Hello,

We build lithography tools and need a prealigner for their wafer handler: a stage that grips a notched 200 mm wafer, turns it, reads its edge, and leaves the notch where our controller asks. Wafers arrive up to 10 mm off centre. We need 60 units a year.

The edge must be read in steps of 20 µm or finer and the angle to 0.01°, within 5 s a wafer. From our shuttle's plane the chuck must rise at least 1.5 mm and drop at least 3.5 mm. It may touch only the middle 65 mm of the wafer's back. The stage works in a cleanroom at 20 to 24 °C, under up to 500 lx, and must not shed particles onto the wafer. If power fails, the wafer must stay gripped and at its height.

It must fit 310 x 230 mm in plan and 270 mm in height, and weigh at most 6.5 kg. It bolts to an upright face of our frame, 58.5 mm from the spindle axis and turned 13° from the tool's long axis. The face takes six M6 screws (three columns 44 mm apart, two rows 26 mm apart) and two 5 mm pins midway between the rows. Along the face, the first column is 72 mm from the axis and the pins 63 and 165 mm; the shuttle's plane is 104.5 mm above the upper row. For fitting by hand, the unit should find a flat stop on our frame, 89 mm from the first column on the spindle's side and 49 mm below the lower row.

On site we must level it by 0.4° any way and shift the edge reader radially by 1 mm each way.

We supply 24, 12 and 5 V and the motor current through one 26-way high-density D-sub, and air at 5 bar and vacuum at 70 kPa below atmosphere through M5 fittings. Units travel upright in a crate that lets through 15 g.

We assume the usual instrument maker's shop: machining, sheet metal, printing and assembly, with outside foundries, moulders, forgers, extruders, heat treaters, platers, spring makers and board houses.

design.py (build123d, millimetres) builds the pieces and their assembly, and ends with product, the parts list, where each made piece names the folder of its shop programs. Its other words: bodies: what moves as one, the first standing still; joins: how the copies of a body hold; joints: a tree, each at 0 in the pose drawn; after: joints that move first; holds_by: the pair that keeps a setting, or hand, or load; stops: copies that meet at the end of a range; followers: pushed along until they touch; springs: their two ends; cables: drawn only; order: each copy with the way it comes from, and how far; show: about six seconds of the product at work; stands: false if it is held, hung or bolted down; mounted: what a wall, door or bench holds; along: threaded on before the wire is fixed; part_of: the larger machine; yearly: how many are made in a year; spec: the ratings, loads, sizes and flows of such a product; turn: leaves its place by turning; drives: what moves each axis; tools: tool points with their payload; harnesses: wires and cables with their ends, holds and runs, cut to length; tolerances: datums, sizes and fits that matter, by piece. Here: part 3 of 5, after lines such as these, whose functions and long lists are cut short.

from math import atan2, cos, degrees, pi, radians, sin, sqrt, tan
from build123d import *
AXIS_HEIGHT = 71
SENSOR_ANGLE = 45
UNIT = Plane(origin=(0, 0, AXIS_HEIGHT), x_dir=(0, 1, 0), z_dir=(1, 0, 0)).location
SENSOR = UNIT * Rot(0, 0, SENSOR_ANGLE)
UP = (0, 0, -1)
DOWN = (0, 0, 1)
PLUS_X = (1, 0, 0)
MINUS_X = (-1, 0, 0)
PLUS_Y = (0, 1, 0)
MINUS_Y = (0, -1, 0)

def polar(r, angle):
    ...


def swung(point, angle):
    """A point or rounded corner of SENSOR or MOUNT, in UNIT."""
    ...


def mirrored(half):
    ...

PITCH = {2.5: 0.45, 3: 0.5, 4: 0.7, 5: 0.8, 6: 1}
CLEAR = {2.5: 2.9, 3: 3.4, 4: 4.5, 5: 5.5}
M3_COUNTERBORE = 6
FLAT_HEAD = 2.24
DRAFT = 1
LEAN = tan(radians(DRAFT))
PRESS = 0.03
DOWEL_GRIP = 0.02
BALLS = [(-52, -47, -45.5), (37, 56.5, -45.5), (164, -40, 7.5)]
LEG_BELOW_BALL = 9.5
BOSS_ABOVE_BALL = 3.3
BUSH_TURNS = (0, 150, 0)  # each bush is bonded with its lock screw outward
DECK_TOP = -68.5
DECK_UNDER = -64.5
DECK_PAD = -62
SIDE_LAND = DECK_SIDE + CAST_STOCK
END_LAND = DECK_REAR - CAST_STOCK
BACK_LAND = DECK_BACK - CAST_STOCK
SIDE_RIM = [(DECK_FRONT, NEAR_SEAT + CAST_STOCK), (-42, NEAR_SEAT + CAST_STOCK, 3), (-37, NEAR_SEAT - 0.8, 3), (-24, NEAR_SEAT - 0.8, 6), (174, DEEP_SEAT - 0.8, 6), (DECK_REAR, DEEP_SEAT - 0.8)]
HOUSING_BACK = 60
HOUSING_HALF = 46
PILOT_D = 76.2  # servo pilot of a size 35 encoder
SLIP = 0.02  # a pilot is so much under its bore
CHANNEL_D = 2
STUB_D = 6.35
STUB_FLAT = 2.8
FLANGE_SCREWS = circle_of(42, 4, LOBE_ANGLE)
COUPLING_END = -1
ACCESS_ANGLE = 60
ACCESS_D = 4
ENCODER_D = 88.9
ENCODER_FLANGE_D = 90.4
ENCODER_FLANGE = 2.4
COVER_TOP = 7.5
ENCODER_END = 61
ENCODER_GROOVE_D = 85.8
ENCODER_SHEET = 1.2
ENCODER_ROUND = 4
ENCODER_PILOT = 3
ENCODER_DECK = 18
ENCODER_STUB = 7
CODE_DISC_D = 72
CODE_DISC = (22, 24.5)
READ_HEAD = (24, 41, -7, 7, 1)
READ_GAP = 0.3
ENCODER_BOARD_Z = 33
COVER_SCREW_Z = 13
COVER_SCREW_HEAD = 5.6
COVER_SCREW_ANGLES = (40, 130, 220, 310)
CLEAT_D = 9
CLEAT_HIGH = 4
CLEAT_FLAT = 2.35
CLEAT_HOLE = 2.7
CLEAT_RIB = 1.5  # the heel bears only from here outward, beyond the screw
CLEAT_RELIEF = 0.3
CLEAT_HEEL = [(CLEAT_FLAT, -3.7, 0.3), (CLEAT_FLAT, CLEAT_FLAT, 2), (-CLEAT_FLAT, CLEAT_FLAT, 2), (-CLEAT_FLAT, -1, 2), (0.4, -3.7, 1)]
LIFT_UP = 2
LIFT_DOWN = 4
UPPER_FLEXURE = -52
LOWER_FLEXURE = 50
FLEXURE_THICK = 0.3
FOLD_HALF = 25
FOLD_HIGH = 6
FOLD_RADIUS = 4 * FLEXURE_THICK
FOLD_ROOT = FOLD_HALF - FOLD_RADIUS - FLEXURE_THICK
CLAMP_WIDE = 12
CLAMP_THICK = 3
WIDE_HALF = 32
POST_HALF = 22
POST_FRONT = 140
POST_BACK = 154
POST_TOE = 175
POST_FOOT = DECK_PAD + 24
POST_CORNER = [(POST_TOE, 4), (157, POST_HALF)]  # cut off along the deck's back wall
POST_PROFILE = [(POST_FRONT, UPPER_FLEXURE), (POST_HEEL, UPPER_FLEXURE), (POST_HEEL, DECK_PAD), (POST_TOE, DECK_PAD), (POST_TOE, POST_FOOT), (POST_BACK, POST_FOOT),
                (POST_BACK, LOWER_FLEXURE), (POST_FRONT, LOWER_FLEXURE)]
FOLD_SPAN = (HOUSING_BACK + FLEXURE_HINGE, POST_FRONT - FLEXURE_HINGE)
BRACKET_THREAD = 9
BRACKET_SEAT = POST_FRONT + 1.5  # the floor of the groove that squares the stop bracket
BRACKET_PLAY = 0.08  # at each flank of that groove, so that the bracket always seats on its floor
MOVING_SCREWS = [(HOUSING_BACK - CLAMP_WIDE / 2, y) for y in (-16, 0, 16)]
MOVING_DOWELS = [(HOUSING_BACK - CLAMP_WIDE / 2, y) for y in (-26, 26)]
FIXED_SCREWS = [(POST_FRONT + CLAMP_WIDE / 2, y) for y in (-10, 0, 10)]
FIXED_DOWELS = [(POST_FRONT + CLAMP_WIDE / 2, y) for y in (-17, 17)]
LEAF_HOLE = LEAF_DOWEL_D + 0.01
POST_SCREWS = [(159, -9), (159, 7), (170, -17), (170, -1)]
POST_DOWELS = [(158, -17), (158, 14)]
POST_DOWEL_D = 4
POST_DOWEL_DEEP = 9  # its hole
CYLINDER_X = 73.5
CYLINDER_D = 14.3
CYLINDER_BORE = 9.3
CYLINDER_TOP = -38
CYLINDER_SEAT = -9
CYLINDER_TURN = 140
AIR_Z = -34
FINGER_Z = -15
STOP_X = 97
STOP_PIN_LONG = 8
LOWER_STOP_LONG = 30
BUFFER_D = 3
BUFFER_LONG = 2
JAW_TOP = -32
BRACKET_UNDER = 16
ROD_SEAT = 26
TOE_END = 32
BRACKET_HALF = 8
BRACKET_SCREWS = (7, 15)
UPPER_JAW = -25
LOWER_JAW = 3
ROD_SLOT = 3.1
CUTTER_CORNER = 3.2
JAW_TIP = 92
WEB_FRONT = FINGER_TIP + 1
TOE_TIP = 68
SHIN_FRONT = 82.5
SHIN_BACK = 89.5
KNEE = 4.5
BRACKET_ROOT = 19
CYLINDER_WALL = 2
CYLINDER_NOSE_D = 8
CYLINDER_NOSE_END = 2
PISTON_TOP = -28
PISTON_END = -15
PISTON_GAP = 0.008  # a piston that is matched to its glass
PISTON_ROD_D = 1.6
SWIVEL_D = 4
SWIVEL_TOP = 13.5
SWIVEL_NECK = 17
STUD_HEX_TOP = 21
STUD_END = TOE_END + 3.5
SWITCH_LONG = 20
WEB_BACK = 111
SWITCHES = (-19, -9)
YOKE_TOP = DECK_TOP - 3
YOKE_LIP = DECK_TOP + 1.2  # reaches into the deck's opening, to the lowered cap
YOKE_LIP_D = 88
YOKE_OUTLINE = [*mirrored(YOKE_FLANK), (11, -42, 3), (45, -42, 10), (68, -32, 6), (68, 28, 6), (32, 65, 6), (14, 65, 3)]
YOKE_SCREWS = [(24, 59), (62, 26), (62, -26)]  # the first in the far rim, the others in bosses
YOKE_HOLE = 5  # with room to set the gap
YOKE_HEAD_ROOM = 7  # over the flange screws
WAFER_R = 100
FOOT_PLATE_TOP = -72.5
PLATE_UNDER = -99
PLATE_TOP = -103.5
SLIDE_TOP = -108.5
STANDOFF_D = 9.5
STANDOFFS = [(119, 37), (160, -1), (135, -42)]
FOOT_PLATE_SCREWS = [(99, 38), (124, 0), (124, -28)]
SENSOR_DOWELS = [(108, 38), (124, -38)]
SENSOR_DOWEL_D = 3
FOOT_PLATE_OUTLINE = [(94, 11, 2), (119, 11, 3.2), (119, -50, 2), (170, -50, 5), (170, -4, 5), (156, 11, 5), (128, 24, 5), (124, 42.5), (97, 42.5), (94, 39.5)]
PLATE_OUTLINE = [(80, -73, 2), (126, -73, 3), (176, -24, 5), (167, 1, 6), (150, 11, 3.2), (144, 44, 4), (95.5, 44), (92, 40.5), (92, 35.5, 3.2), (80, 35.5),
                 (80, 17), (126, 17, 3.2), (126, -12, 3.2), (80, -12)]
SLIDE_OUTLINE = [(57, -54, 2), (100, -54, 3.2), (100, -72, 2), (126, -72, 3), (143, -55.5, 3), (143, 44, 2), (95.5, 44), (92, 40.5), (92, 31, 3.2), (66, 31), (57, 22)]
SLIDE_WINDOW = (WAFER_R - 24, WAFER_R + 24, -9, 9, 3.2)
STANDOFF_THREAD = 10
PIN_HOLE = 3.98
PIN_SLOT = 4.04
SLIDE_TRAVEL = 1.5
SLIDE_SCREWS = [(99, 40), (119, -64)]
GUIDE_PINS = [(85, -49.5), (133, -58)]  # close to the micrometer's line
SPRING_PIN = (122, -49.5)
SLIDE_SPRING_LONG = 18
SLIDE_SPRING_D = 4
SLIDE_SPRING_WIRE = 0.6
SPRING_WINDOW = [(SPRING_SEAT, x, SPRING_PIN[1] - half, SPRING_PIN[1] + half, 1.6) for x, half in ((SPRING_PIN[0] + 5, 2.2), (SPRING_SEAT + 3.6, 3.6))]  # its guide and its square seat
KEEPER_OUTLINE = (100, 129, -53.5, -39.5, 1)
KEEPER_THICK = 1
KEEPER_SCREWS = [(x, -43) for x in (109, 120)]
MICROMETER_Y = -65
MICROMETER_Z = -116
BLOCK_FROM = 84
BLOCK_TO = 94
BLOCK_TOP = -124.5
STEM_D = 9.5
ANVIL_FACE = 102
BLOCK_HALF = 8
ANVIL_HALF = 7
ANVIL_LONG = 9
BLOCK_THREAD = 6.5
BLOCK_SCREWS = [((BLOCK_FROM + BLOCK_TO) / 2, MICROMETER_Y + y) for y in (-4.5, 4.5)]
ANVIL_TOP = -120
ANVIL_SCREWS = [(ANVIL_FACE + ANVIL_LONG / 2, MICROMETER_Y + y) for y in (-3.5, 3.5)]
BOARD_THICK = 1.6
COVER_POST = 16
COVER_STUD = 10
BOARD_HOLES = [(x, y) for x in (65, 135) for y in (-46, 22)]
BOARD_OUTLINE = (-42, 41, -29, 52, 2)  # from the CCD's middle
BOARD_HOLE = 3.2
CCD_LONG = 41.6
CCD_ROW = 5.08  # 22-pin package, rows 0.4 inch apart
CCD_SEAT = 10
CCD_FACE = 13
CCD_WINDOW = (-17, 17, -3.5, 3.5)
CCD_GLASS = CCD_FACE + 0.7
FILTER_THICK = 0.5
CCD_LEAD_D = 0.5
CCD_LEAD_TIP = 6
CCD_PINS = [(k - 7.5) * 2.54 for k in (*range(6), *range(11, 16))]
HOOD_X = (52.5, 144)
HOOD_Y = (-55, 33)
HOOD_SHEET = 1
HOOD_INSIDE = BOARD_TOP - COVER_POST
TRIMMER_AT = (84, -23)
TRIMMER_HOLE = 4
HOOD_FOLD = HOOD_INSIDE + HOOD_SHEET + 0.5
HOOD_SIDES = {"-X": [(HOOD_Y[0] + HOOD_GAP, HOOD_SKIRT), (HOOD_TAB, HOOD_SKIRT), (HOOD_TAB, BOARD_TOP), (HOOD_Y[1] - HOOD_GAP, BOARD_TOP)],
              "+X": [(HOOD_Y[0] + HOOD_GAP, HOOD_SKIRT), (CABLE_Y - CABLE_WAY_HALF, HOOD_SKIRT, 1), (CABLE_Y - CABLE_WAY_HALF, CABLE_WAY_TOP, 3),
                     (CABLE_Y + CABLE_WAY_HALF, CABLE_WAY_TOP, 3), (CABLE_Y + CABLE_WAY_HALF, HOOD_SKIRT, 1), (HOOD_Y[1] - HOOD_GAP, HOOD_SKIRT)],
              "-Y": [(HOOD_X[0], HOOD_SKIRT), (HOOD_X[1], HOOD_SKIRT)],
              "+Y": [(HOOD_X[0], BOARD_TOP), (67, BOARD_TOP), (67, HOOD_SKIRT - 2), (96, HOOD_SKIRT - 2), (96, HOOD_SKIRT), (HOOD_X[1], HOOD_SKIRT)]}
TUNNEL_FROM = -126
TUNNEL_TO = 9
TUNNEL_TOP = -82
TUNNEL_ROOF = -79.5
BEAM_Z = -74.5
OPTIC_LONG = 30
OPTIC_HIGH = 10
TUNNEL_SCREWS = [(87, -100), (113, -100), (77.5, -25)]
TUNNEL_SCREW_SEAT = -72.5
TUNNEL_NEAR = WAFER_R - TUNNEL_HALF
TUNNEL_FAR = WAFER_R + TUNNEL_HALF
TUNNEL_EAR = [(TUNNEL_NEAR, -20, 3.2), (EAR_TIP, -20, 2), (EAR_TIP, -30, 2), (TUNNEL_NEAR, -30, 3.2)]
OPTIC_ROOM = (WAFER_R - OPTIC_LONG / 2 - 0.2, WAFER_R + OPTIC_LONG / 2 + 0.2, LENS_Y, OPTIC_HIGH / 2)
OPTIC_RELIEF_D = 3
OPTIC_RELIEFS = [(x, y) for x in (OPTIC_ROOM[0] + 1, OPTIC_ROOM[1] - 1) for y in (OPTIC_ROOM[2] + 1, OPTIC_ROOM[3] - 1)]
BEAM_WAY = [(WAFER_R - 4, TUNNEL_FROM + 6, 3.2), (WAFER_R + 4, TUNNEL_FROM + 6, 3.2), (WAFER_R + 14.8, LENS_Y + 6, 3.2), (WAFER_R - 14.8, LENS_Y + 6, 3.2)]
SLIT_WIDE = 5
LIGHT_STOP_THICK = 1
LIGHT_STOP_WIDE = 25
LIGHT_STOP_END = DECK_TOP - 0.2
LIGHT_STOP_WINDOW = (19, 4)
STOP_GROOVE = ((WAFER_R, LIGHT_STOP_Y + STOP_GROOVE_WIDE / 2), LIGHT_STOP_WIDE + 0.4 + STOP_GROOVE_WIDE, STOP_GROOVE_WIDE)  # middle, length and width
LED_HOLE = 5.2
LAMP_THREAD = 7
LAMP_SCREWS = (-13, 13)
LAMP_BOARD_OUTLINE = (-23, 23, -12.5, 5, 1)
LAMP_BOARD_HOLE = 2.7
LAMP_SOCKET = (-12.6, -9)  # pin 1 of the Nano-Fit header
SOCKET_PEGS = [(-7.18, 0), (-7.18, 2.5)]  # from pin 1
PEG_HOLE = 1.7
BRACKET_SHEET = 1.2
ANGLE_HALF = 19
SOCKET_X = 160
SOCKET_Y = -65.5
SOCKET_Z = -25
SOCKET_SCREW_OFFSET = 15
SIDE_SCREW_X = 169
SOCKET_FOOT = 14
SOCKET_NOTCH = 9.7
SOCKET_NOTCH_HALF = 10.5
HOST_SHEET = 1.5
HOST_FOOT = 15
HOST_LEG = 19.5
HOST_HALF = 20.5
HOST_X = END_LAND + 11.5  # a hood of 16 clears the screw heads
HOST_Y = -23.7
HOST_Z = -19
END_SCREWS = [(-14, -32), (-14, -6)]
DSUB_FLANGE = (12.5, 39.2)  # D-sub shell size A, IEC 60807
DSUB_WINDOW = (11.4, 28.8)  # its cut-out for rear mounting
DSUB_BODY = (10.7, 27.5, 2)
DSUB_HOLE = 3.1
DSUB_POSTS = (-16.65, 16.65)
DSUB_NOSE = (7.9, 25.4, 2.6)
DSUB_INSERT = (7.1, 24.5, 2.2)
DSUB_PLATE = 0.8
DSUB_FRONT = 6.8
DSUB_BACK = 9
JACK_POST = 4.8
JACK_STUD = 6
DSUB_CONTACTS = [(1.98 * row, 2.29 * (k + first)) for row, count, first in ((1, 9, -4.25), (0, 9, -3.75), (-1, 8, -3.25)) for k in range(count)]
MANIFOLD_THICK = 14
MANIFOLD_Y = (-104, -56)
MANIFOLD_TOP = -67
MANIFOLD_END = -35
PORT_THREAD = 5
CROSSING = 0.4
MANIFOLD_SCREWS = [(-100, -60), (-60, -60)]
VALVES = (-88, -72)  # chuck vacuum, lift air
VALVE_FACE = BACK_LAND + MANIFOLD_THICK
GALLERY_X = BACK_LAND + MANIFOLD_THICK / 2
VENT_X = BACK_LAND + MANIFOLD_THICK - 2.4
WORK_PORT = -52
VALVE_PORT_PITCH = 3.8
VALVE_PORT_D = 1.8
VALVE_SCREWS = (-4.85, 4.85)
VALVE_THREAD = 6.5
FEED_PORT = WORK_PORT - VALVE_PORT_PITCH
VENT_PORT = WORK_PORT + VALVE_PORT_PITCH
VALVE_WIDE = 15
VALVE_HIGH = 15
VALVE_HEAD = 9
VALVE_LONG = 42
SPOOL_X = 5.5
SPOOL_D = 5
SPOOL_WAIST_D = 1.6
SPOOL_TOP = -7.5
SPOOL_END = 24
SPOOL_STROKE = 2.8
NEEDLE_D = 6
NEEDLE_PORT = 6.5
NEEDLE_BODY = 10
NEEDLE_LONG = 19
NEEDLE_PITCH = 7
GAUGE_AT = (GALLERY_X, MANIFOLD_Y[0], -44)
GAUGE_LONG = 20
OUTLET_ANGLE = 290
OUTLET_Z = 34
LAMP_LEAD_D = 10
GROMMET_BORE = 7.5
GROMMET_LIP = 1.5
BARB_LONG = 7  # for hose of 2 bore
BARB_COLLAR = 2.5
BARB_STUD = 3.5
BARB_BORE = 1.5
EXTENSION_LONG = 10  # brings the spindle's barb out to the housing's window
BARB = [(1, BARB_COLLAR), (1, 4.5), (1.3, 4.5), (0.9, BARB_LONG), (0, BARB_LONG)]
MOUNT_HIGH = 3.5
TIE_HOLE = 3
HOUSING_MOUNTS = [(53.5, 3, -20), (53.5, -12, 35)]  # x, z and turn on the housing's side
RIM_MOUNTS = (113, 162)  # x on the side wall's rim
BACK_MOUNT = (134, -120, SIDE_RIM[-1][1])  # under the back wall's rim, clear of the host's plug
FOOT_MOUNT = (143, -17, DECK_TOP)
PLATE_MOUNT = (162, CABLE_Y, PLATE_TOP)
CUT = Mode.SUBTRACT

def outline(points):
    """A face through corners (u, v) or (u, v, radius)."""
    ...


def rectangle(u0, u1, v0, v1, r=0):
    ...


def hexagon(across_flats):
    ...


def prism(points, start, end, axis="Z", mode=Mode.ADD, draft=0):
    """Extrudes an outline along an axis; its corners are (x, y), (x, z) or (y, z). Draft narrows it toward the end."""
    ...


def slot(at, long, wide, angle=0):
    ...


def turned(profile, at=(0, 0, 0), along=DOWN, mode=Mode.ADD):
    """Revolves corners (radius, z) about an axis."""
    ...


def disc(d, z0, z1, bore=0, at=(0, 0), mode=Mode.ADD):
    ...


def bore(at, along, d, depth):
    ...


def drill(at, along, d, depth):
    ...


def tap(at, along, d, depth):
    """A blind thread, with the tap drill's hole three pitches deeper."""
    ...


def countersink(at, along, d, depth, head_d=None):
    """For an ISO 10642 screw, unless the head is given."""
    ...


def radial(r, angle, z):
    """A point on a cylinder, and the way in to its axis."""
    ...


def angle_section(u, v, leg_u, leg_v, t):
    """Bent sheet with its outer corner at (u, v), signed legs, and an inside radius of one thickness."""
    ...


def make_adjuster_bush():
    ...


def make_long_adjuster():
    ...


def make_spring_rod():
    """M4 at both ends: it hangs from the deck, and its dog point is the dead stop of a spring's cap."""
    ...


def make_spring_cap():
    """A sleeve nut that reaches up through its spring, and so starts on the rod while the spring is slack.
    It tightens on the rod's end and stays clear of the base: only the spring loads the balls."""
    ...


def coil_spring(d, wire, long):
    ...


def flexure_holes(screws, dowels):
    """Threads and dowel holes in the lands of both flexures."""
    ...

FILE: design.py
def make_encoder_body():
    """With two opposed read heads, which reach round the disc's rim."""
    r, pilot, hole, groove = ENCODER_D / 2, PILOT_D / 2 - SLIP, STUB_D / 2 + SLIP, CLEAT_HIGH + 0.4
    with BuildPart() as part:
        turned([(hole, 0), (pilot - 4, 0), (pilot - 4, -ENCODER_PILOT), (pilot - 0.4, -ENCODER_PILOT), (pilot, 0.4 - ENCODER_PILOT), (pilot, 0), (ENCODER_FLANGE_D / 2, 0),
                (ENCODER_FLANGE_D / 2, ENCODER_FLANGE), (ENCODER_GROOVE_D / 2, ENCODER_FLANGE), (ENCODER_GROOVE_D / 2, groove), (r, groove), (r, COVER_TOP),
                (r - ENCODER_SHEET, COVER_TOP), (r - ENCODER_SHEET, ENCODER_DECK), (hole, ENCODER_DECK)])
        for angle in (0, 180):
            prism([swung(p, angle) for p in rectangle(*READ_HEAD)], ENCODER_DECK, ENCODER_BOARD_Z)
        disc(CODE_DISC_D + 2, CODE_DISC[0] - READ_GAP, CODE_DISC[1] + READ_GAP, mode=CUT)
        for angle in COVER_SCREW_ANGLES:
            countersink(*radial(r, angle, COVER_SCREW_Z), 3, 2, COVER_SCREW_HEAD)
            bore(*radial(r, angle, COVER_SCREW_Z), 3, 8)
    return part.part


def make_encoder_cover():
    r, t = ENCODER_D / 2, ENCODER_SHEET
    with BuildPart() as part:
        turned([(r, COVER_TOP), (r, ENCODER_END, ENCODER_ROUND), (0, ENCODER_END), (0, ENCODER_END - t), (r - t, ENCODER_END - t, ENCODER_ROUND - t), (r - t, COVER_TOP)])
        prism([(*swung(p, OUTLET_ANGLE), 1) for p in rectangle(r - 1, r + 5.5, -3.5, 3.5)], OUTLET_Z, OUTLET_Z + 8)  # cable outlet
        for angle in COVER_SCREW_ANGLES:
            countersink(*radial(r, angle, COVER_SCREW_Z), 3, 2, COVER_SCREW_HEAD)
    return part.part


def make_encoder_shaft():
    """With its hub and glass disc."""
    with BuildPart() as part:
        disc(STUB_D - SLIP, -ENCODER_STUB, CODE_DISC[0])
        disc(10, -0.5, -0.05)
        disc(CODE_DISC_D / 3, ENCODER_DECK + 0.05, CODE_DISC[0])
        disc(CODE_DISC_D, *CODE_DISC)
        prism([swung(p, ACCESS_ANGLE) for p in rectangle(STUB_FLAT, STUB_D, -STUB_D, STUB_D)], -ENCODER_STUB, COUPLING_END - 0.5, mode=CUT)
    return part.part


def make_cleat():
    """A servo clamp: it rocks on the rib of its heel until its lip draws the encoder's flange, thick or thin, onto the housing."""
    with BuildPart() as part:
        prism(CLEAT_HEEL, 0, ENCODER_FLANGE)
        disc(CLEAT_D, ENCODER_FLANGE, CLEAT_HIGH)
        prism(rectangle(CLEAT_FLAT, CLEAT_D, -CLEAT_D, CLEAT_D), ENCODER_FLANGE, CLEAT_HIGH, mode=CUT)
        prism(rectangle(-CLEAT_D, CLEAT_RIB, -CLEAT_D, CLEAT_D), 0, CLEAT_RELIEF, mode=CUT)
        bore((0, 0, 0), DOWN, CLEAT_HOLE, CLEAT_HIGH)
    return part.part


# ---------------------------------------------------------------- lift
def flexure_outline(reach):
    """The leaf, with the tabs for its folds reaching so far to each side."""
    (start, stop), tab = FOLD_SPAN, HOUSING_BACK - 2
    return mirrored([(HOUSING_BACK - CLAMP_WIDE, WIDE_HALF, 1), (tab, WIDE_HALF, 1), (tab, POST_HALF, 2), (start, POST_HALF, 1), (start, reach), (stop, reach), (stop, POST_HALF, 1),
                     (POST_FRONT + CLAMP_WIDE, POST_HALF, 1)])


def make_flexure():
    """A leaf that bends at both clamps; its folded edges keep the middle from buckling."""
    t = FLEXURE_THICK
    with BuildPart() as part:
        prism([(0, 0), (FOLD_HALF, 0, FOLD_RADIUS + t), (FOLD_HALF, FOLD_HIGH), (FOLD_HALF - t, FOLD_HIGH), (FOLD_HALF - t, t, FOLD_RADIUS), (0, t)], *FOLD_SPAN, "X")
        mirror(about=Plane.XZ)
        prism(flexure_outline(FOLD_ROOT), 0, t)
        for p in MOVING_SCREWS + FIXED_SCREWS:
            bore((*p, 0), DOWN, CLEAR[3], t)
        for p in MOVING_DOWELS + FIXED_DOWELS:
            bore((*p, 0), DOWN, LEAF_HOLE, t)
        bore((STOP_X, 0, 0), DOWN, ACCESS_D, t)  # for the stop screws' key
    return part.part


def clamp_bar(half, holes):
    with BuildPart() as part:
        prism(rectangle(-CLAMP_WIDE / 2, CLAMP_WIDE / 2, -half, half, 1), 0, CLAMP_THICK)
        for _, y in holes:
            bore((0, y, 0), DOWN, CLEAR[3], CLAMP_THICK)
    return part.part


def make_long_clamp_bar():
    return clamp_bar(WIDE_HALF, MOVING_SCREWS + MOVING_DOWELS)


def make_short_clamp_bar():
    return clamp_bar(POST_HALF, FIXED_SCREWS + FIXED_DOWELS)


def make_flexure_post():
    with BuildPart() as part:
        prism(POST_PROFILE, -POST_HALF, POST_HALF, "Y")
        prism([*POST_CORNER, (POST_TOE, POST_HALF)], DECK_PAD, POST_FOOT, mode=CUT)
        prism(rectangle(POST_FRONT, BRACKET_SEAT, LOWER_JAW - BRACKET_PLAY, BRACKET_ROOT + BRACKET_PLAY), -POST_HALF, POST_HALF, "Y", CUT)
        flexure_holes(FIXED_SCREWS, FIXED_DOWELS)
        for p in POST_SCREWS:
            bore((*p, DECK_PAD), DOWN, CLEAR[4], POST_FOOT - DECK_PAD)
        for p in POST_DOWELS:
            drill((*p, DECK_PAD), DOWN, POST_DOWEL_D - DOWEL_GRIP, POST_DOWEL_DEEP)
        for z in BRACKET_SCREWS:
            bore((POST_BACK, 0, z), MINUS_X, CLEAR[4], POST_BACK - POST_FRONT)
    return part.part


def make_stop_bracket():
    """Reaches from the post to the stop jaws and to the toe on which the piston rod stands."""
    arm = [(WEB_BACK, LOWER_JAW, CUTTER_CORNER), (BRACKET_SEAT, LOWER_JAW), (BRACKET_SEAT, BRACKET_ROOT), (POST_FRONT, BRACKET_ROOT), (WEB_FRONT + 1, BRACKET_UNDER, 20)]
    toe = [(SHIN_BACK, BRACKET_UNDER, CUTTER_CORNER), (SHIN_BACK, TOE_END, 2), (TOE_TIP, TOE_END, 1), (TOE_TIP, ROD_SEAT), (SHIN_FRONT, ROD_SEAT, CUTTER_CORNER),
           (SHIN_FRONT, LOWER_JAW + KNEE), (SHIN_FRONT + KNEE, LOWER_JAW)]
    jaws = [(WEB_FRONT, LOWER_JAW, CUTTER_CORNER), (WEB_FRONT, UPPER_JAW, CUTTER_CORNER), (JAW_TIP, UPPER_JAW), (JAW_TIP, JAW_TOP), (WEB_BACK, JAW_TOP, 3)]
    with BuildPart() as part:
        prism(arm + toe + jaws, -BRACKET_HALF, BRACKET_HALF, "Y")
        bore((STOP_X, 0, JAW_TOP), DOWN, 4, BRACKET_UNDER - JAW_TOP)
        prism(slot((CYLINDER_X - 4, 0), 8 + ROD_SLOT, ROD_SLOT), ROD_SEAT, TOE_END, mode=CUT)
        for z in SWITCHES:
            bore((WEB_BACK, 0, z), MINUS_X, 5, WEB_BACK - WEB_FRONT)
        for z in BRACKET_SCREWS:
            tap((BRACKET_SEAT, 0, z), MINUS_X, 4, BRACKET_THREAD)
    return part.part


def make_stop_yoke():
    """Takes a sideways shock from the bearing cap, at any height of the lift, before the flexures buckle."""
    with BuildPart() as part:
        prism(YOKE_OUTLINE, YOKE_TOP, YOKE_LIP)
        disc(2 * YOKE_LIP_D, DECK_TOP, YOKE_LIP, YOKE_LIP_D, mode=CUT)
        for p in YOKE_SCREWS:
            bore((*p, YOKE_TOP), DOWN, YOKE_HOLE, DECK_TOP - YOKE_TOP)
        for p in FLANGE_SCREWS[2:]:
            bore((*p, YOKE_TOP), DOWN, YOKE_HEAD_ROOM, YOKE_LIP - YOKE_TOP)
    return part.part


def make_lower_stop():
    """A set screw with a urethane tip."""
    with BuildPart() as part:
        add(make_set_screw(4, LOWER_STOP_LONG))
        disc(BUFFER_D, -LOWER_STOP_LONG - BUFFER_LONG, -LOWER_STOP_LONG)
    return part.part


def make_cylinder_body():
    r, nose = CYLINDER_D / 2, CYLINDER_NOSE_D / 2
    with BuildPart() as part:
        turned([(0, CYLINDER_TOP), (r, CYLINDER_TOP, 1), (r, CYLINDER_SEAT), (nose, CYLINDER_SEAT), (nose, CYLINDER_NOSE_END), (0, CYLINDER_NOSE_END)])
        disc(CYLINDER_BORE, CYLINDER_TOP + CYLINDER_WALL, CYLINDER_SEAT - CYLINDER_WALL, mode=CUT)
        disc(PISTON_ROD_D + 0.4, PISTON_END, CYLINDER_NOSE_END, mode=CUT)
        turned([(0, -1), (2.2, -1), (2.2, BARB_COLLAR), *BARB], (0, -r, AIR_Z), MINUS_Y)
        bore((0, 0, AIR_Z), MINUS_Y, BARB_BORE, r + BARB_LONG)
    return part.part


def make_cylinder_piston():
    """Graphite piston, wire rod, ball joint and stud."""
    r, rod, swivel = CYLINDER_BORE / 2 - PISTON_GAP, PISTON_ROD_D / 2, SWIVEL_D / 2
    with BuildPart() as part:
        turned([(0, PISTON_TOP), (r, PISTON_TOP), (r, PISTON_END), (rod, PISTON_END), (rod, SWIVEL_TOP), (swivel, SWIVEL_TOP, 1), (swivel, STUD_HEX_TOP), (0, STUD_HEX_TOP)])
        disc(SWIVEL_D, SWIVEL_NECK, SWIVEL_NECK + 1, 0.6 * SWIVEL_D, mode=CUT)
        prism(hexagon(5), STUD_HEX_TOP, ROD_SEAT)
        disc(3, ROD_SEAT, STUD_END)
    return part.part


def make_lift_switch():
    with BuildPart() as part:
        disc(5, 0, SWITCH_LONG)
    return part.part


# ---------------------------------------------------------------- sensor head
def make_sensor_foot():
    with BuildPart() as part:
        prism(FOOT_PLATE_OUTLINE, FOOT_PLATE_TOP, DECK_TOP)
        for p in FOOT_PLATE_SCREWS:
            bore((*p, DECK_TOP), UP, CLEAR[4], DECK_TOP - FOOT_PLATE_TOP)
        for p in STANDOFFS:
            countersink((*p, DECK_TOP), UP, 4, DECK_TOP - FOOT_PLATE_TOP)
        for p in SENSOR_DOWELS:
            bore((*p, DECK_TOP), UP, SENSOR_DOWEL_D - DOWEL_GRIP, DECK_TOP - FOOT_PLATE_TOP)
    return part.part


def make_standoff():
    long = FOOT_PLATE_TOP - PLATE_UNDER
    with BuildPart() as part:
        disc(STANDOFF_D, 0, long)
        chamfer(part.edges().filter_by(GeomType.CIRCLE), 0.3)
        bore((0, 0, 0), DOWN, 4 - PITCH[4], long)
        bore((0, 0, 0), DOWN, 4, STANDOFF_THREAD)
        bore((0, 0, long), UP, 4, STANDOFF_THREAD)
    return part.part


def make_sensor_plate():
    thick = PLATE_UNDER - PLATE_TOP
    with BuildPart() as part:
        prism(PLATE_OUTLINE, PLATE_TOP, PLATE_UNDER)
        for p in STANDOFFS:
            countersink((*p, PLATE_TOP), DOWN, 4, thick)
        for p in SLIDE_SCREWS:
            bore((*p, PLATE_TOP), DOWN, 4, thick)
        for p in GUIDE_PINS + [SPRING_PIN]:
            bore((*p, PLATE_TOP), DOWN, PIN_HOLE, thick)
        for p in BLOCK_SCREWS:
            countersink((*p, PLATE_UNDER), UP, 3, thick)
        bore(PLATE_MOUNT, DOWN, TIE_HOLE, thick)
    return part.part


def make_sensor_slide():
    thick, play = PLATE_TOP - SLIDE_TOP, 2 * SLIDE_TRAVEL
    with BuildPart() as part:
        prism(SLIDE_OUTLINE, SLIDE_TOP, PLATE_TOP)
        prism(rectangle(*SLIDE_WINDOW), SLIDE_TOP, PLATE_TOP, mode=CUT)
        for p in GUIDE_PINS:
            prism(slot(p, PIN_SLOT + play, PIN_SLOT), SLIDE_TOP, PLATE_TOP, mode=CUT)
        for p in SLIDE_SCREWS:
            prism(slot(p, CLEAR[4] + play, CLEAR[4]), SLIDE_TOP, PLATE_TOP, mode=CUT)
        for opening in SPRING_WINDOW:
            prism(rectangle(*opening), SLIDE_TOP, PLATE_TOP, mode=CUT)
        for p in BOARD_HOLES + ANVIL_SCREWS + KEEPER_SCREWS:
            bore((*p, SLIDE_TOP), DOWN, 3, thick)
    return part.part


def make_slide_spring():
    return coil_spring(SLIDE_SPRING_D, SLIDE_SPRING_WIRE, SLIDE_SPRING_LONG)

def make_spring_keeper():
    """Closes the window through which the slide spring is put in."""
    with BuildPart() as part:
        prism(rectangle(*KEEPER_OUTLINE), SLIDE_TOP - KEEPER_THICK, SLIDE_TOP)
        for p in KEEPER_SCREWS:
            bore((*p, SLIDE_TOP), UP, CLEAR[3], KEEPER_THICK)
    return part.part


def make_micrometer_block():
    near, far = MICROMETER_Y - BLOCK_HALF, MICROMETER_Y + BLOCK_HALF
    with BuildPart() as part:
        prism([(near, PLATE_TOP), (near, BLOCK_TOP, 2), (far, BLOCK_TOP, 2), (far, PLATE_TOP)], BLOCK_FROM, BLOCK_TO, "X")
        bore((BLOCK_FROM, MICROMETER_Y, MICROMETER_Z), PLUS_X, STEM_D, BLOCK_TO - BLOCK_FROM)
        bore((BLOCK_SCREWS[0][0], MICROMETER_Y, BLOCK_TOP), DOWN, 3, 6)
        for p in BLOCK_SCREWS:
            tap((*p, PLATE_TOP), UP, 3, BLOCK_THREAD)
    return part.part


def make_anvil():
    with BuildPart() as part:
        prism(rectangle(ANVIL_FACE, ANVIL_FACE + ANVIL_LONG, MICROMETER_Y - ANVIL_HALF, MICROMETER_Y + ANVIL_HALF, 1), ANVIL_TOP, SLIDE_TOP)
        for p in ANVIL_SCREWS:
            bore((*p, ANVIL_TOP), DOWN, CLEAR[3], SLIDE_TOP - ANVIL_TOP)
    return part.part


def make_micrometer_sleeve():
    """The origin is on the shoulder behind its stem."""
    stem = STEM_D / 2 - 0.01
    with BuildPart() as part:
        turned([(2.52, 10), (stem, 10), (stem, 0), (6, 0), (6, -8), (4.5, -8), (4.5, -11), (7.5, -11, 0.6), (7.5, -15, 0.6), (4.5, -15), (4.5, -28), (2.52, -28)])
        # Index line, and a tick every half millimetre on alternate sides
        with BuildSketch(Plane.YZ.offset(-4.3)):
            with Locations((0, -20)):
                Rectangle(0.2, 8)
                with Locations(*[((-1) ** k * 0.6, 0.5 * k) for k in range(-6, 8)]):
                    Rectangle(1.2, 0.2)
        extrude(amount=-0.3, mode=CUT)
    return part.part


def make_micrometer_thimble():
    tip = ANVIL_FACE - BLOCK_FROM
    with BuildPart() as part:
        turned([(0, tip), (2.5, tip, 0.5), (2.5, -31), (4.6, -31), (4.6, -20), (5.2, -20), (6.5, -24), (6.5, -28), (7.3, -28), (7.3, -36, 0.8), (5.5, -36), (5.5, -35.5), (0, -35.5)])
        with PolarLocations(5.7, 25):
            with Locations(Location((0, 0, -21.5), (0, -18, 0))):
                Box(0.4, 0.25, 3.4, mode=CUT)
        with PolarLocations(7.3, 36):  # straight knurl
            with Locations(Location((0, 0, -32), (0, 0, 45))):
                Box(0.5, 0.5, 8, mode=CUT)
    return part.part


def make_ccd_board():
    """Its origin lies over the wafer's edge; the CCD is underneath."""
    with BuildPart() as part:
        prism(rectangle(*BOARD_OUTLINE), 0, BOARD_THICK)
        for x, y in BOARD_HOLES:
            bore((x - WAFER_R, -y, 0), DOWN, BOARD_HOLE, BOARD_THICK)
    return part.part


def make_ccd():
    """Ceramic package with its window and side-brazed leads; z = 0 is the board's underside."""
    with BuildPart() as part:
        prism(rectangle(-CCD_LONG / 2, CCD_LONG / 2, -CCD_ROW, CCD_ROW), CCD_SEAT, CCD_FACE)
        prism(rectangle(*CCD_WINDOW), CCD_FACE, CCD_GLASS)
        with Locations(*[(x, side * CCD_ROW, CCD_LEAD_TIP) for x in CCD_PINS for side in (1, -1)]):
            Cylinder(CCD_LEAD_D / 2, CCD_FACE - CCD_LEAD_TIP - 0.5, align=(Align.CENTER, Align.CENTER, Align.MIN))
    return part.part


def make_filter():
    """Grey and red are cemented on the CCD's window, and the edges of all three glasses are sealed with black epoxy."""
    with BuildPart() as part:
        prism(rectangle(*CCD_WINDOW), 0, FILTER_THICK)
    return part.part


def make_ccd_pins():
    """One row of the socket's raised contacts, on their strip; they grip the CCD's leads."""
    with BuildPart() as part:
        prism(rectangle(CCD_PINS[0] - 1.25, CCD_PINS[-1] + 1.25, -1.25, 1.25), 0, 3)
        for x in CCD_PINS:
            disc(1.8, 3, CCD_SEAT, at=(x, 0))
            bore((x, 0, CCD_SEAT), UP, CCD_LEAD_D - PRESS, CCD_SEAT - CCD_LEAD_TIP + 0.5)
    return part.part


def make_sensor_cover():
    (x0, x1), (y0, y1), t = HOOD_X, HOOD_Y, HOOD_SHEET
    top = HOOD_INSIDE - t
    with BuildPart() as part:
        prism(rectangle(x0 + 2 * t, x1 - 2 * t, y0 + 2 * t, y1 - 2 * t), top, HOOD_INSIDE)
        for side, at, inward, (start, stop), along in (("-X", x0, t, HOOD_Y, "Y"), ("+X", x1, -t, HOOD_Y, "Y"), ("-Y", y0, t, HOOD_X, "X"), ("+Y", y1, -t, HOOD_X, "X")):
            edge = HOOD_SIDES[side]
            prism(angle_section(at, top, 4 * inward, 4 * t, t), start + 2 * t, stop - 2 * t, along)
            prism([(edge[0][0], HOOD_FOLD), *edge, (edge[-1][0], HOOD_FOLD)], at, at + inward, side[1])
        for p in BOARD_HOLES:
            bore((*p, top), DOWN, CLEAR[3], t)
        bore((*TRIMMER_AT, top), DOWN, TRIMMER_HOLE, t)
    return part.part


def make_cover_post():
    with BuildPart() as part:
        prism(hexagon(5.5), 0, COVER_POST)
        disc(3, -COVER_STUD, 0)
        bore((0, 0, COVER_POST), UP, 3, 7)
    return part.part


# ---------------------------------------------------------------- lamp
def make_lamp_tunnel():
    """A channel that the deck closes: LED at one end, lens and mirror at the other."""
    body = rectangle(TUNNEL_NEAR, TUNNEL_FAR, TUNNEL_FROM, TUNNEL_TO, 1)
    with BuildPart() as part:
        prism(body, TUNNEL_TOP, DECK_TOP)
        prism(body + TUNNEL_EAR, TUNNEL_SCREW_SEAT, DECK_TOP)
        prism(rectangle(*OPTIC_ROOM), TUNNEL_ROOF, DECK_TOP, mode=CUT)
        for p in OPTIC_RELIEFS:
            disc(OPTIC_RELIEF_D, TUNNEL_ROOF, DECK_TOP, at=p, mode=CUT)
        prism(BEAM_WAY, TUNNEL_ROOF, DECK_TOP, mode=CUT)
        prism(slot(*STOP_GROOVE), TUNNEL_ROOF, DECK_TOP, mode=CUT)
        prism(slot((WAFER_R, 0), OPTIC_LONG, SLIT_WIDE), TUNNEL_TOP, TUNNEL_ROOF, mode=CUT)
        bore((WAFER_R, TUNNEL_FROM, BEAM_Z), PLUS_Y, LED_HOLE, 9)
        for p in TUNNEL_SCREWS:
            bore((*p, TUNNEL_TOP), DOWN, CLEAR[3], DECK_TOP - TUNNEL_TOP)
            bore((*p, TUNNEL_TOP), DOWN, M3_COUNTERBORE, TUNNEL_SCREW_SEAT - TUNNEL_TOP)
        for x in LAMP_SCREWS:
            tap((WAFER_R + x, TUNNEL_FROM, BEAM_Z), PLUS_Y, 2.5, LAMP_THREAD)
    return part.part


def make_light_stop():
    """A black aperture across the tunnel: no light that glances off the deck or the roof reaches the pixels. The origin is on the beam."""
    with BuildPart() as part:
        prism(rectangle(-LIGHT_STOP_WIDE / 2, LIGHT_STOP_WIDE / 2, BEAM_Z - LIGHT_STOP_END, BEAM_Z - TUNNEL_ROOF, 0.5), 0, LIGHT_STOP_THICK)
        prism(centred(*LIGHT_STOP_WINDOW, r=0.5), 0, LIGHT_STOP_THICK, mode=CUT)
    return part.part


def make_lens():
    """A strip cut from a plano-convex lens of 110 focal length."""
    curve, thick = 57, 4.5
    with BuildPart() as part:
        with Locations((0, thick - curve, 0)):
            Sphere(curve)
        prism(rectangle(-OPTIC_LONG / 2, OPTIC_LONG / 2, 0, 2 * thick), -OPTIC_HIGH / 2, OPTIC_HIGH / 2, mode=Mode.INTERSECT)
    return part.part


def make_mirror():
    half = OPTIC_HIGH / 2
    with BuildPart() as part:
        prism([(-half, half), (half, half), (half, -half)], -OPTIC_LONG / 2, OPTIC_LONG / 2, "X")
    return part.part


def make_lamp_board():
    """The origin is on the LED, which stands on its underside."""
    with BuildPart() as part:
        prism(rectangle(*LAMP_BOARD_OUTLINE), 0, BOARD_THICK)
        for x in LAMP_SCREWS:
            bore((x, 0, 0), DOWN, LAMP_BOARD_HOLE, BOARD_THICK)
        for peg in SOCKET_PEGS:
            bore(Vector(LAMP_SOCKET) + peg, DOWN, PEG_HOLE, BOARD_THICK)
    return part.part


def make_led():
    with BuildPart() as part:
        turned([(0, 0), (2.9, 0), (2.9, 1), (2.5, 1), (2.5, 8.6, 2.4), (0, 8.6)])
    return part.part


# ---------------------------------------------------------------- connections
def make_connector_bracket():
    t = BRACKET_SHEET
    with BuildPart() as part:
        prism(angle_section(SOCKET_X, SIDE_LAND, SOCKET_FOOT, -AXIS_HEIGHT - SIDE_LAND, t), SOCKET_Z - ANGLE_HALF, SOCKET_Z + ANGLE_HALF)
        prism(rectangle(-AXIS_HEIGHT, SOCKET_NOTCH - AXIS_HEIGHT, SOCKET_Z - SOCKET_NOTCH_HALF, SOCKET_Z + SOCKET_NOTCH_HALF), SOCKET_X, SOCKET_X + t, "X", CUT)
        for side in (1, -1):
            z = SOCKET_Z + side * SOCKET_SCREW_OFFSET
            bore((SIDE_SCREW_X, SIDE_LAND, z), MINUS_Y, CLEAR[3], t)
            bore((SOCKET_X, SOCKET_Y, z), PLUS_X, CLEAR[3], t)
    return part.part


def make_encoder_socket():
    """The origin is on the back of its flange; it opens toward -X."""
    with BuildPart() as part:
        prism(rectangle(-5.5, 5.5, -18.5, 18.5, 1.5), -7, 0, "X")
        prism(rectangle(-5.5, 5.5, -11, 11, 1), -23, -7, "X")
        prism(rectangle(-4, 4, -10, 10, 1), 0, 3, "X")
        prism(rectangle(-4.1, 4.1, -9.1, 9.1), -23, -11, "X", CUT)
        for side in (1, -1):
            bore((0, 0, side * SOCKET_SCREW_OFFSET), MINUS_X, 3, 7)
    return part.part


def make_encoder_plug():
    with BuildPart() as part:
        prism(rectangle(-4.1, 4.1, -9.1, 9.1), -23, -11, "X")
        prism(rectangle(-4.8, 4.8, -9.6, 9.6, 1), -31, -23, "X")
    return part.part


def centred(wide, long, at=(0, 0), r=0):
    return rectangle(at[0] - wide / 2, at[0] + wide / 2, at[1] - long / 2, at[1] + long / 2, r)


def dsub_cut_out(at):
    """The window, open to the holes of both jack posts."""
    with BuildSketch() as sketch:
        add(outline(centred(*DSUB_WINDOW, at, 1)))
        add(slot(at, DSUB_POSTS[1] - DSUB_POSTS[0] + DSUB_HOLE, DSUB_HOLE, 90))
    return sketch.face()


def make_host_bracket():
    t = HOST_SHEET
    with BuildPart() as part:
        prism(angle_section(END_LAND, HOST_Y, HOST_LEG, HOST_FOOT, t), HOST_Z - HOST_HALF, HOST_Z + HOST_HALF)
        prism(dsub_cut_out((HOST_X, HOST_Z)), HOST_Y, HOST_Y + t, "Y", CUT)
        for p in END_SCREWS:
            bore((END_LAND, *p), PLUS_X, CLEAR[3], t)
    return part.part


def d_shape(wide, long, r):
    short = long - 2 * wide * tan(radians(10))
    return [(wide / 2, -long / 2, r), (wide / 2, long / 2, r), (-wide / 2, short / 2, r), (-wide / 2, -short / 2, r)]


def make_host_shell():
    """Its flange lies on y = 0, and it opens toward +Y."""
    with BuildPart() as part:
        prism(centred(*DSUB_FLANGE, r=1), 0, DSUB_PLATE, "Y")
        prism(d_shape(*DSUB_NOSE), DSUB_PLATE, DSUB_FRONT, "Y")
        prism(d_shape(*DSUB_INSERT), 0, DSUB_FRONT, "Y", CUT)
        for z in DSUB_POSTS:
            bore((0, 0, z), PLUS_Y, DSUB_HOLE, DSUB_PLATE)
    return part.part


def make_host_insert():
    with BuildPart() as part:
        prism(d_shape(*DSUB_INSERT), 0, DSUB_FRONT, "Y")
        prism(d_shape(*DSUB_BODY), -DSUB_BACK, 0, "Y")
        for x, z in DSUB_CONTACTS:
            bore((x, DSUB_FRONT, z), MINUS_Y, 1, DSUB_FRONT)
    return part.part


def make_jack_post():
    with BuildPart() as part:
        prism(hexagon(4.8), 0, JACK_POST)
        turned([(0, 0), *shank(3, JACK_STUD)])
        bore((0, 0, JACK_POST), UP, 3, JACK_POST - 1)
    return part.part


def make_manifold():
    """At each valve, the top port is fed from the inlet, the middle one leads to the barb, and the lowest to the vent."""
    with BuildPart() as part:
        prism(rectangle(*MANIFOLD_Y, MANIFOLD_TOP, MANIFOLD_END, 1), BACK_LAND, VALVE_FACE, "X")
        for y in VALVES:
            tap((GALLERY_X, y, MANIFOLD_TOP), DOWN, 5, PORT_THREAD)  # M5 port for the host's fitting
            drill((GALLERY_X, y, MANIFOLD_TOP), DOWN, CHANNEL_D, FEED_PORT - MANIFOLD_TOP + CROSSING)
            tap((GALLERY_X, y, MANIFOLD_END), UP, 3, PORT_THREAD)
            drill((GALLERY_X, y, MANIFOLD_END), UP, CHANNEL_D, MANIFOLD_END - WORK_PORT + CROSSING)
            drill((VENT_X, y, MANIFOLD_END), UP, CHANNEL_D, MANIFOLD_END - VENT_PORT + CROSSING)
            for z, x in ((FEED_PORT, GALLERY_X), (WORK_PORT, GALLERY_X), (VENT_PORT, VENT_X)):
                drill((VALVE_FACE, y, z), MINUS_X, VALVE_PORT_D, VALVE_FACE - x)
            for side in VALVE_SCREWS:
                tap((VALVE_FACE, y + side, WORK_PORT), MINUS_X, 3, VALVE_THREAD)
        tap(GAUGE_AT, PLUS_Y, 5, PORT_THREAD)
        drill(GAUGE_AT, PLUS_Y, VALVE_PORT_D, VALVES[0] - MANIFOLD_Y[0])
        for p in MANIFOLD_SCREWS:
            bore((BACK_LAND, *p), PLUS_X, CLEAR[3], MANIFOLD_THICK)
    return part.part


def make_valve():
    """Body and coil; the origin is on its middle port."""
    half, coil_end = VALVE_WIDE / 2, VALVE_LONG - VALVE_HEAD
    with BuildPart() as part:
        prism(rectangle(-half, half, -VALVE_HEAD, VALVE_HEAD, 1), 0, VALVE_HIGH, "X")
        prism(rectangle(0.5, VALVE_HIGH + 2, -half, half, 2.5), VALVE_HEAD, coil_end)
        chamfer(part.faces().sort_by(Axis.Z)[-1].edges(), 0.8)
        turned(rectangle(0, 1.8, 0, 0.6), (VALVE_HIGH, 0, -VALVE_HEAD / 2), PLUS_X)  # manual override
        for z in (-VALVE_PORT_PITCH, 0, VALVE_PORT_PITCH):
            bore((0, 0, z), PLUS_X, VALVE_PORT_D, SPOOL_X)
        disc(SPOOL_D, SPOOL_TOP, SPOOL_END + SPOOL_STROKE, at=(SPOOL_X, 0), mode=CUT)
        disc(1, -VALVE_HEAD, coil_end, at=(SPOOL_X, 0), mode=CUT)  # vents both ends of the spool
        for y in VALVE_SCREWS:
            bore((0, y, 0), PLUS_X, 3.2, VALVE_HIGH)
    return part.part


def make_valve_spool():
    """With its armature. At the top of its stroke the waist joins feed and work port; at the bottom, work port and vent."""
    reach = VALVE_PORT_PITCH + VALVE_PORT_D / 2
    with BuildPart() as part:
        disc(SPOOL_D - SLIP, SPOOL_TOP, SPOOL_END)
        disc(SPOOL_D, -reach, reach - SPOOL_STROKE, SPOOL_WAIST_D, mode=CUT)
    return part.part


def make_vacuum_switch():
    with BuildPart() as part:
        prism(hexagon(8), 0, 3)
        turned([(0, GAUGE_LONG), (2, GAUGE_LONG), (2.5, GAUGE_LONG - 3), (5, GAUGE_LONG - 3, 0.8), (5, 3), *shank(5, PORT_THREAD - 1.5, 3)])
        bore((0, 0, 0), UP, VALVE_PORT_D, PORT_THREAD)
    return part.part


def make_grommet():
    r, hole, lip, thick = LAMP_LEAD_D / 2, GROMMET_BORE / 2, GROMMET_LIP, DECK_UNDER - DECK_TOP
    with BuildPart() as part:
        turned([(hole, -lip, 0.8), (r + lip, -lip, 0.8), (r + lip, 0), (r, 0), (r, thick), (r + lip, thick), (r + lip, thick + lip, 0.8), (hole, thick + lip, 0.8)])
    return part.part


def make_tie_mount():
    with BuildPart() as part:
        prism(rectangle(-4.5, 4.5, -4.5, 4.5, 1), 0, 1)
        prism(rectangle(-3, 3, -2, 2), 1, MOUNT_HIGH)
        prism(rectangle(-1.5, 1.5, 1, MOUNT_HIGH - 1), -2, 2, "Y", CUT)
    return part.part


def make_barb():
    with BuildPart() as part:
        prism(hexagon(4.5), 0, BARB_COLLAR)
        turned([(0, -BARB_STUD), (1.5, -BARB_STUD), (1.5, BARB_COLLAR), *BARB])
        disc(BARB_BORE, -BARB_STUD, BARB_LONG, mode=CUT)
    return part.part


def make_barb_extension():
    with BuildPart() as part:
        prism(hexagon(5), 0, EXTENSION_LONG)
        disc(3, -BARB_STUD, 0)
        bore((0, 0, EXTENSION_LONG), UP, 3, PORT_THREAD)
        disc(BARB_BORE, -BARB_STUD, EXTENSION_LONG, mode=CUT)
    return part.part


def make_restrictor():
    """Two needle valves in a row, each with a check valve, a lock nut and a knob: one meters the air in, the other out. The second swivels with the barb."""
    r, knob = NEEDLE_D / 2, NEEDLE_LONG - 3
    with BuildPart() as part:
        prism(hexagon(5.5), 0, BARB_COLLAR)
        disc(3, -BARB_STUD, 0)
        turned([(0, -NEEDLE_PITCH - r), (2, -NEEDLE_PITCH - r), (2, BARB_COLLAR), *BARB], (-NEEDLE_PITCH - r, 0, NEEDLE_PORT), MINUS_X)
        for x, top in ((0, BARB_COLLAR), (-NEEDLE_PITCH, NEEDLE_PORT - 2.5)):
            turned([(0, top), (r, top), (r, NEEDLE_BODY), (1.25, NEEDLE_BODY), (1.25, knob), (2.5, knob), (2.5, NEEDLE_LONG, 0.4), (0, NEEDLE_LONG)], (x, 0, 0))
            prism([(x + u, v) for u, v in hexagon(4.5)], NEEDLE_BODY, NEEDLE_BODY + 2)
        disc(BARB_BORE, -BARB_STUD, NEEDLE_PORT + 1, mode=CUT)
        bore((0, 0, NEEDLE_PORT), MINUS_X, BARB_BORE - 0.1, NEEDLE_PITCH + r + BARB_LONG)
    return part.part


# ---------------------------------------------------------------- standard parts
def shank(d, length, top=0):
    return [(d / 2, top), (d / 2, 0.12 * d - length), (0.38 * d, -length), (0, -length)]


def cross_recess(d, top):
    for axis in "XY":
        prism([(-0.55 * d, top), (-0.15 * d, top - 0.5 * d), (0.15 * d, top - 0.5 * d), (0.55 * d, top)], -0.12 * d, 0.12 * d, axis, CUT)


def make_cap_screw(d, length):
    head, key = {3: (5.5, 2.5), 4: (7, 3), 5: (8.5, 4)}[d]
    with BuildPart() as part:
        turned([(0, d), (head / 2 - 0.1 * d, d), (head / 2, 0.9 * d), (head / 2, 0), *shank(d, length)])
        prism(hexagon(key), d, 0.45 * d, mode=CUT)
    return part.part


def make_pan_screw(d, length):
    head, high = {2.5: (5, 2.1), 3: (5.6, 2.4), 4: (8, 3.1)}[d]
    with BuildPart() as part:
        turned([(0, high), (head / 2, high, high / 2), (head / 2, 0), *shank(d, length)])
        cross_recess(d, high)
    return part.part


def make_button_screw(d, length):
    high = 0.55 * d
    with BuildPart() as part:
        with BuildSketch(Plane.XZ):
            with BuildLine():
                side = Polyline((0.42 * d, high), (0, high), *shank(d, length)[::-1], (0.95 * d, 0), (0.95 * d, 0.1 * d))
                RadiusArc(side @ 0, side @ 1, d)
            make_face()
        revolve()
        prism(hexagon({3: 2, 4: 2.5}[d]), high, 0.2 * d, mode=CUT)
    return part.part


def make_flat_screw(d, length):
    with BuildPart() as part:
        turned([(0, 0), (FLAT_HEAD * d / 2, 0), *shank(d, length, (1 - FLAT_HEAD) * d / 2)])
        prism(hexagon({3: 2, 4: 2.5}[d]), 0, -0.44 * d, mode=CUT)
    return part.part


def make_encoder_screw():
    with BuildPart() as part:
        turned([(0, 0), (COVER_SCREW_HEAD / 2, 0), *shank(3, 6, (3 - COVER_SCREW_HEAD) / 2)])
        cross_recess(3, 0)
    return part.part


def make_set_screw(d, length):
    with BuildPart() as part:
        turned([(0, 0), *shank(d, length)])
        prism(hexagon(d / 2), 0, -0.52 * d, mode=CUT)
    return part.part


def make_nut(d, across_flats, high):
    r, corner = across_flats / 2, across_flats * 0.6
    with BuildPart() as part:
        prism(hexagon(across_flats), 0, high)
        turned([(d / 2, 0), (r - 0.1, 0), (corner, 0.16 * r), (corner, high - 0.16 * r), (r - 0.1, high), (d / 2, high)], mode=Mode.INTERSECT)
    return part.part


def make_ring(d, hole, high):
    with BuildPart() as part:
        disc(d, 0, high, hole)
    return part.part


def make_dowel(d, length):
    with BuildPart() as part:
        disc(d, 0, length)
        chamfer(part.edges().filter_by(GeomType.CIRCLE), 0.1 * d)
    return part.part


def make_ball(d):
    with BuildPart() as part:
        Sphere(d / 2)
    return part.part


def make_o_ring(hole, cord):
    with BuildPart() as part:
        Torus((hole + cord) / 2, cord / 2)
    return part.part


# ---------------------------------------------------------------- assembly
def on(frame, at, out=DOWN):
    """The place of a piece whose own Z points along out."""
    return frame * Plane(at, x_dir=DOWN if out[2] == 0 else PLUS_X, z_dir=out).location


def on_rim(r, angle, z):
    return on(UNIT, (*polar(r, angle), z), (*polar(1, angle), 0))


VEE_ANGLE = degrees(atan2(BALLS[2][1] - BALLS[0][1], BALLS[2][0] - BALLS[0][0]))  # the vee points at the cone
SEATS = [UNIT * Pos(x, y, z - BOSS_ABOVE_BALL) for x, y, z in BALLS]
BUSHES = [UNIT * Pos(x, y, z + LEG_BELOW_BALL) * Rot(0, 0, turn) for (x, y, z), turn in zip(BALLS, BUSH_TURNS)]
TIE_MOUNTS = [UNIT * Pos(x, x * LEAN - HOUSING_HALF, z) * Rot(0, 0, DRAFT) * Rot(90, 0, turn) for x, z, turn in HOUSING_MOUNTS]
TIE_MOUNTS += [on(SENSOR, FOOT_MOUNT) * Rot(0, 0, 45), on(SENSOR, PLATE_MOUNT, UP)]
RIM_SLOPE = degrees(atan2(SIDE_RIM[4][1] - SIDE_RIM[3][1], SIDE_RIM[4][0] - SIDE_RIM[3][0]))
TIE_MOUNTS += [UNIT * Pos(x, SIDE_LAND + 2.5, SIDE_RIM[3][1] + (x - SIDE_RIM[3][0]) * tan(radians(RIM_SLOPE))) * Rot(0, -RIM_SLOPE, 0) for x in RIM_MOUNTS]
TIE_MOUNTS += [on(SENSOR, BACK_MOUNT) * Rot(0, 0, 90)]
HOST = UNIT * Pos(HOST_X, HOST_Y - DSUB_PLATE, HOST_Z)
AIR_CYLINDER = UNIT * Pos(CYLINDER_X, 0, 0) * Rot(0, 0, CYLINDER_TURN)
NEEDLE = on(UNIT, swung((GALLERY_X, VALVES[1], MANIFOLD_END), SENSOR_ANGLE))
CLAMP_FACES = [(UPPER_FLEXURE - FLEXURE_THICK - CLAMP_THICK, UP), (LOWER_FLEXURE + FLEXURE_THICK + CLAMP_THICK, DOWN)]
CLAMP_LEVELS = (UPPER_FLEXURE - FLEXURE_THICK - CLAMP_THICK, LOWER_FLEXURE + FLEXURE_THICK)
UPPER_STOP, LOWER_STOP = FINGER_Z - STOP_PIN_LONG / 2 - LIFT_UP, FINGER_Z + STOP_PIN_LONG / 2 + LIFT_DOWN

if __name__ == "__main__":
    bush, long_adjuster, spring_cap, spring_rod = make_adjuster_bush(), make_long_adjuster(), make_spring_cap(), make_spring_rod()
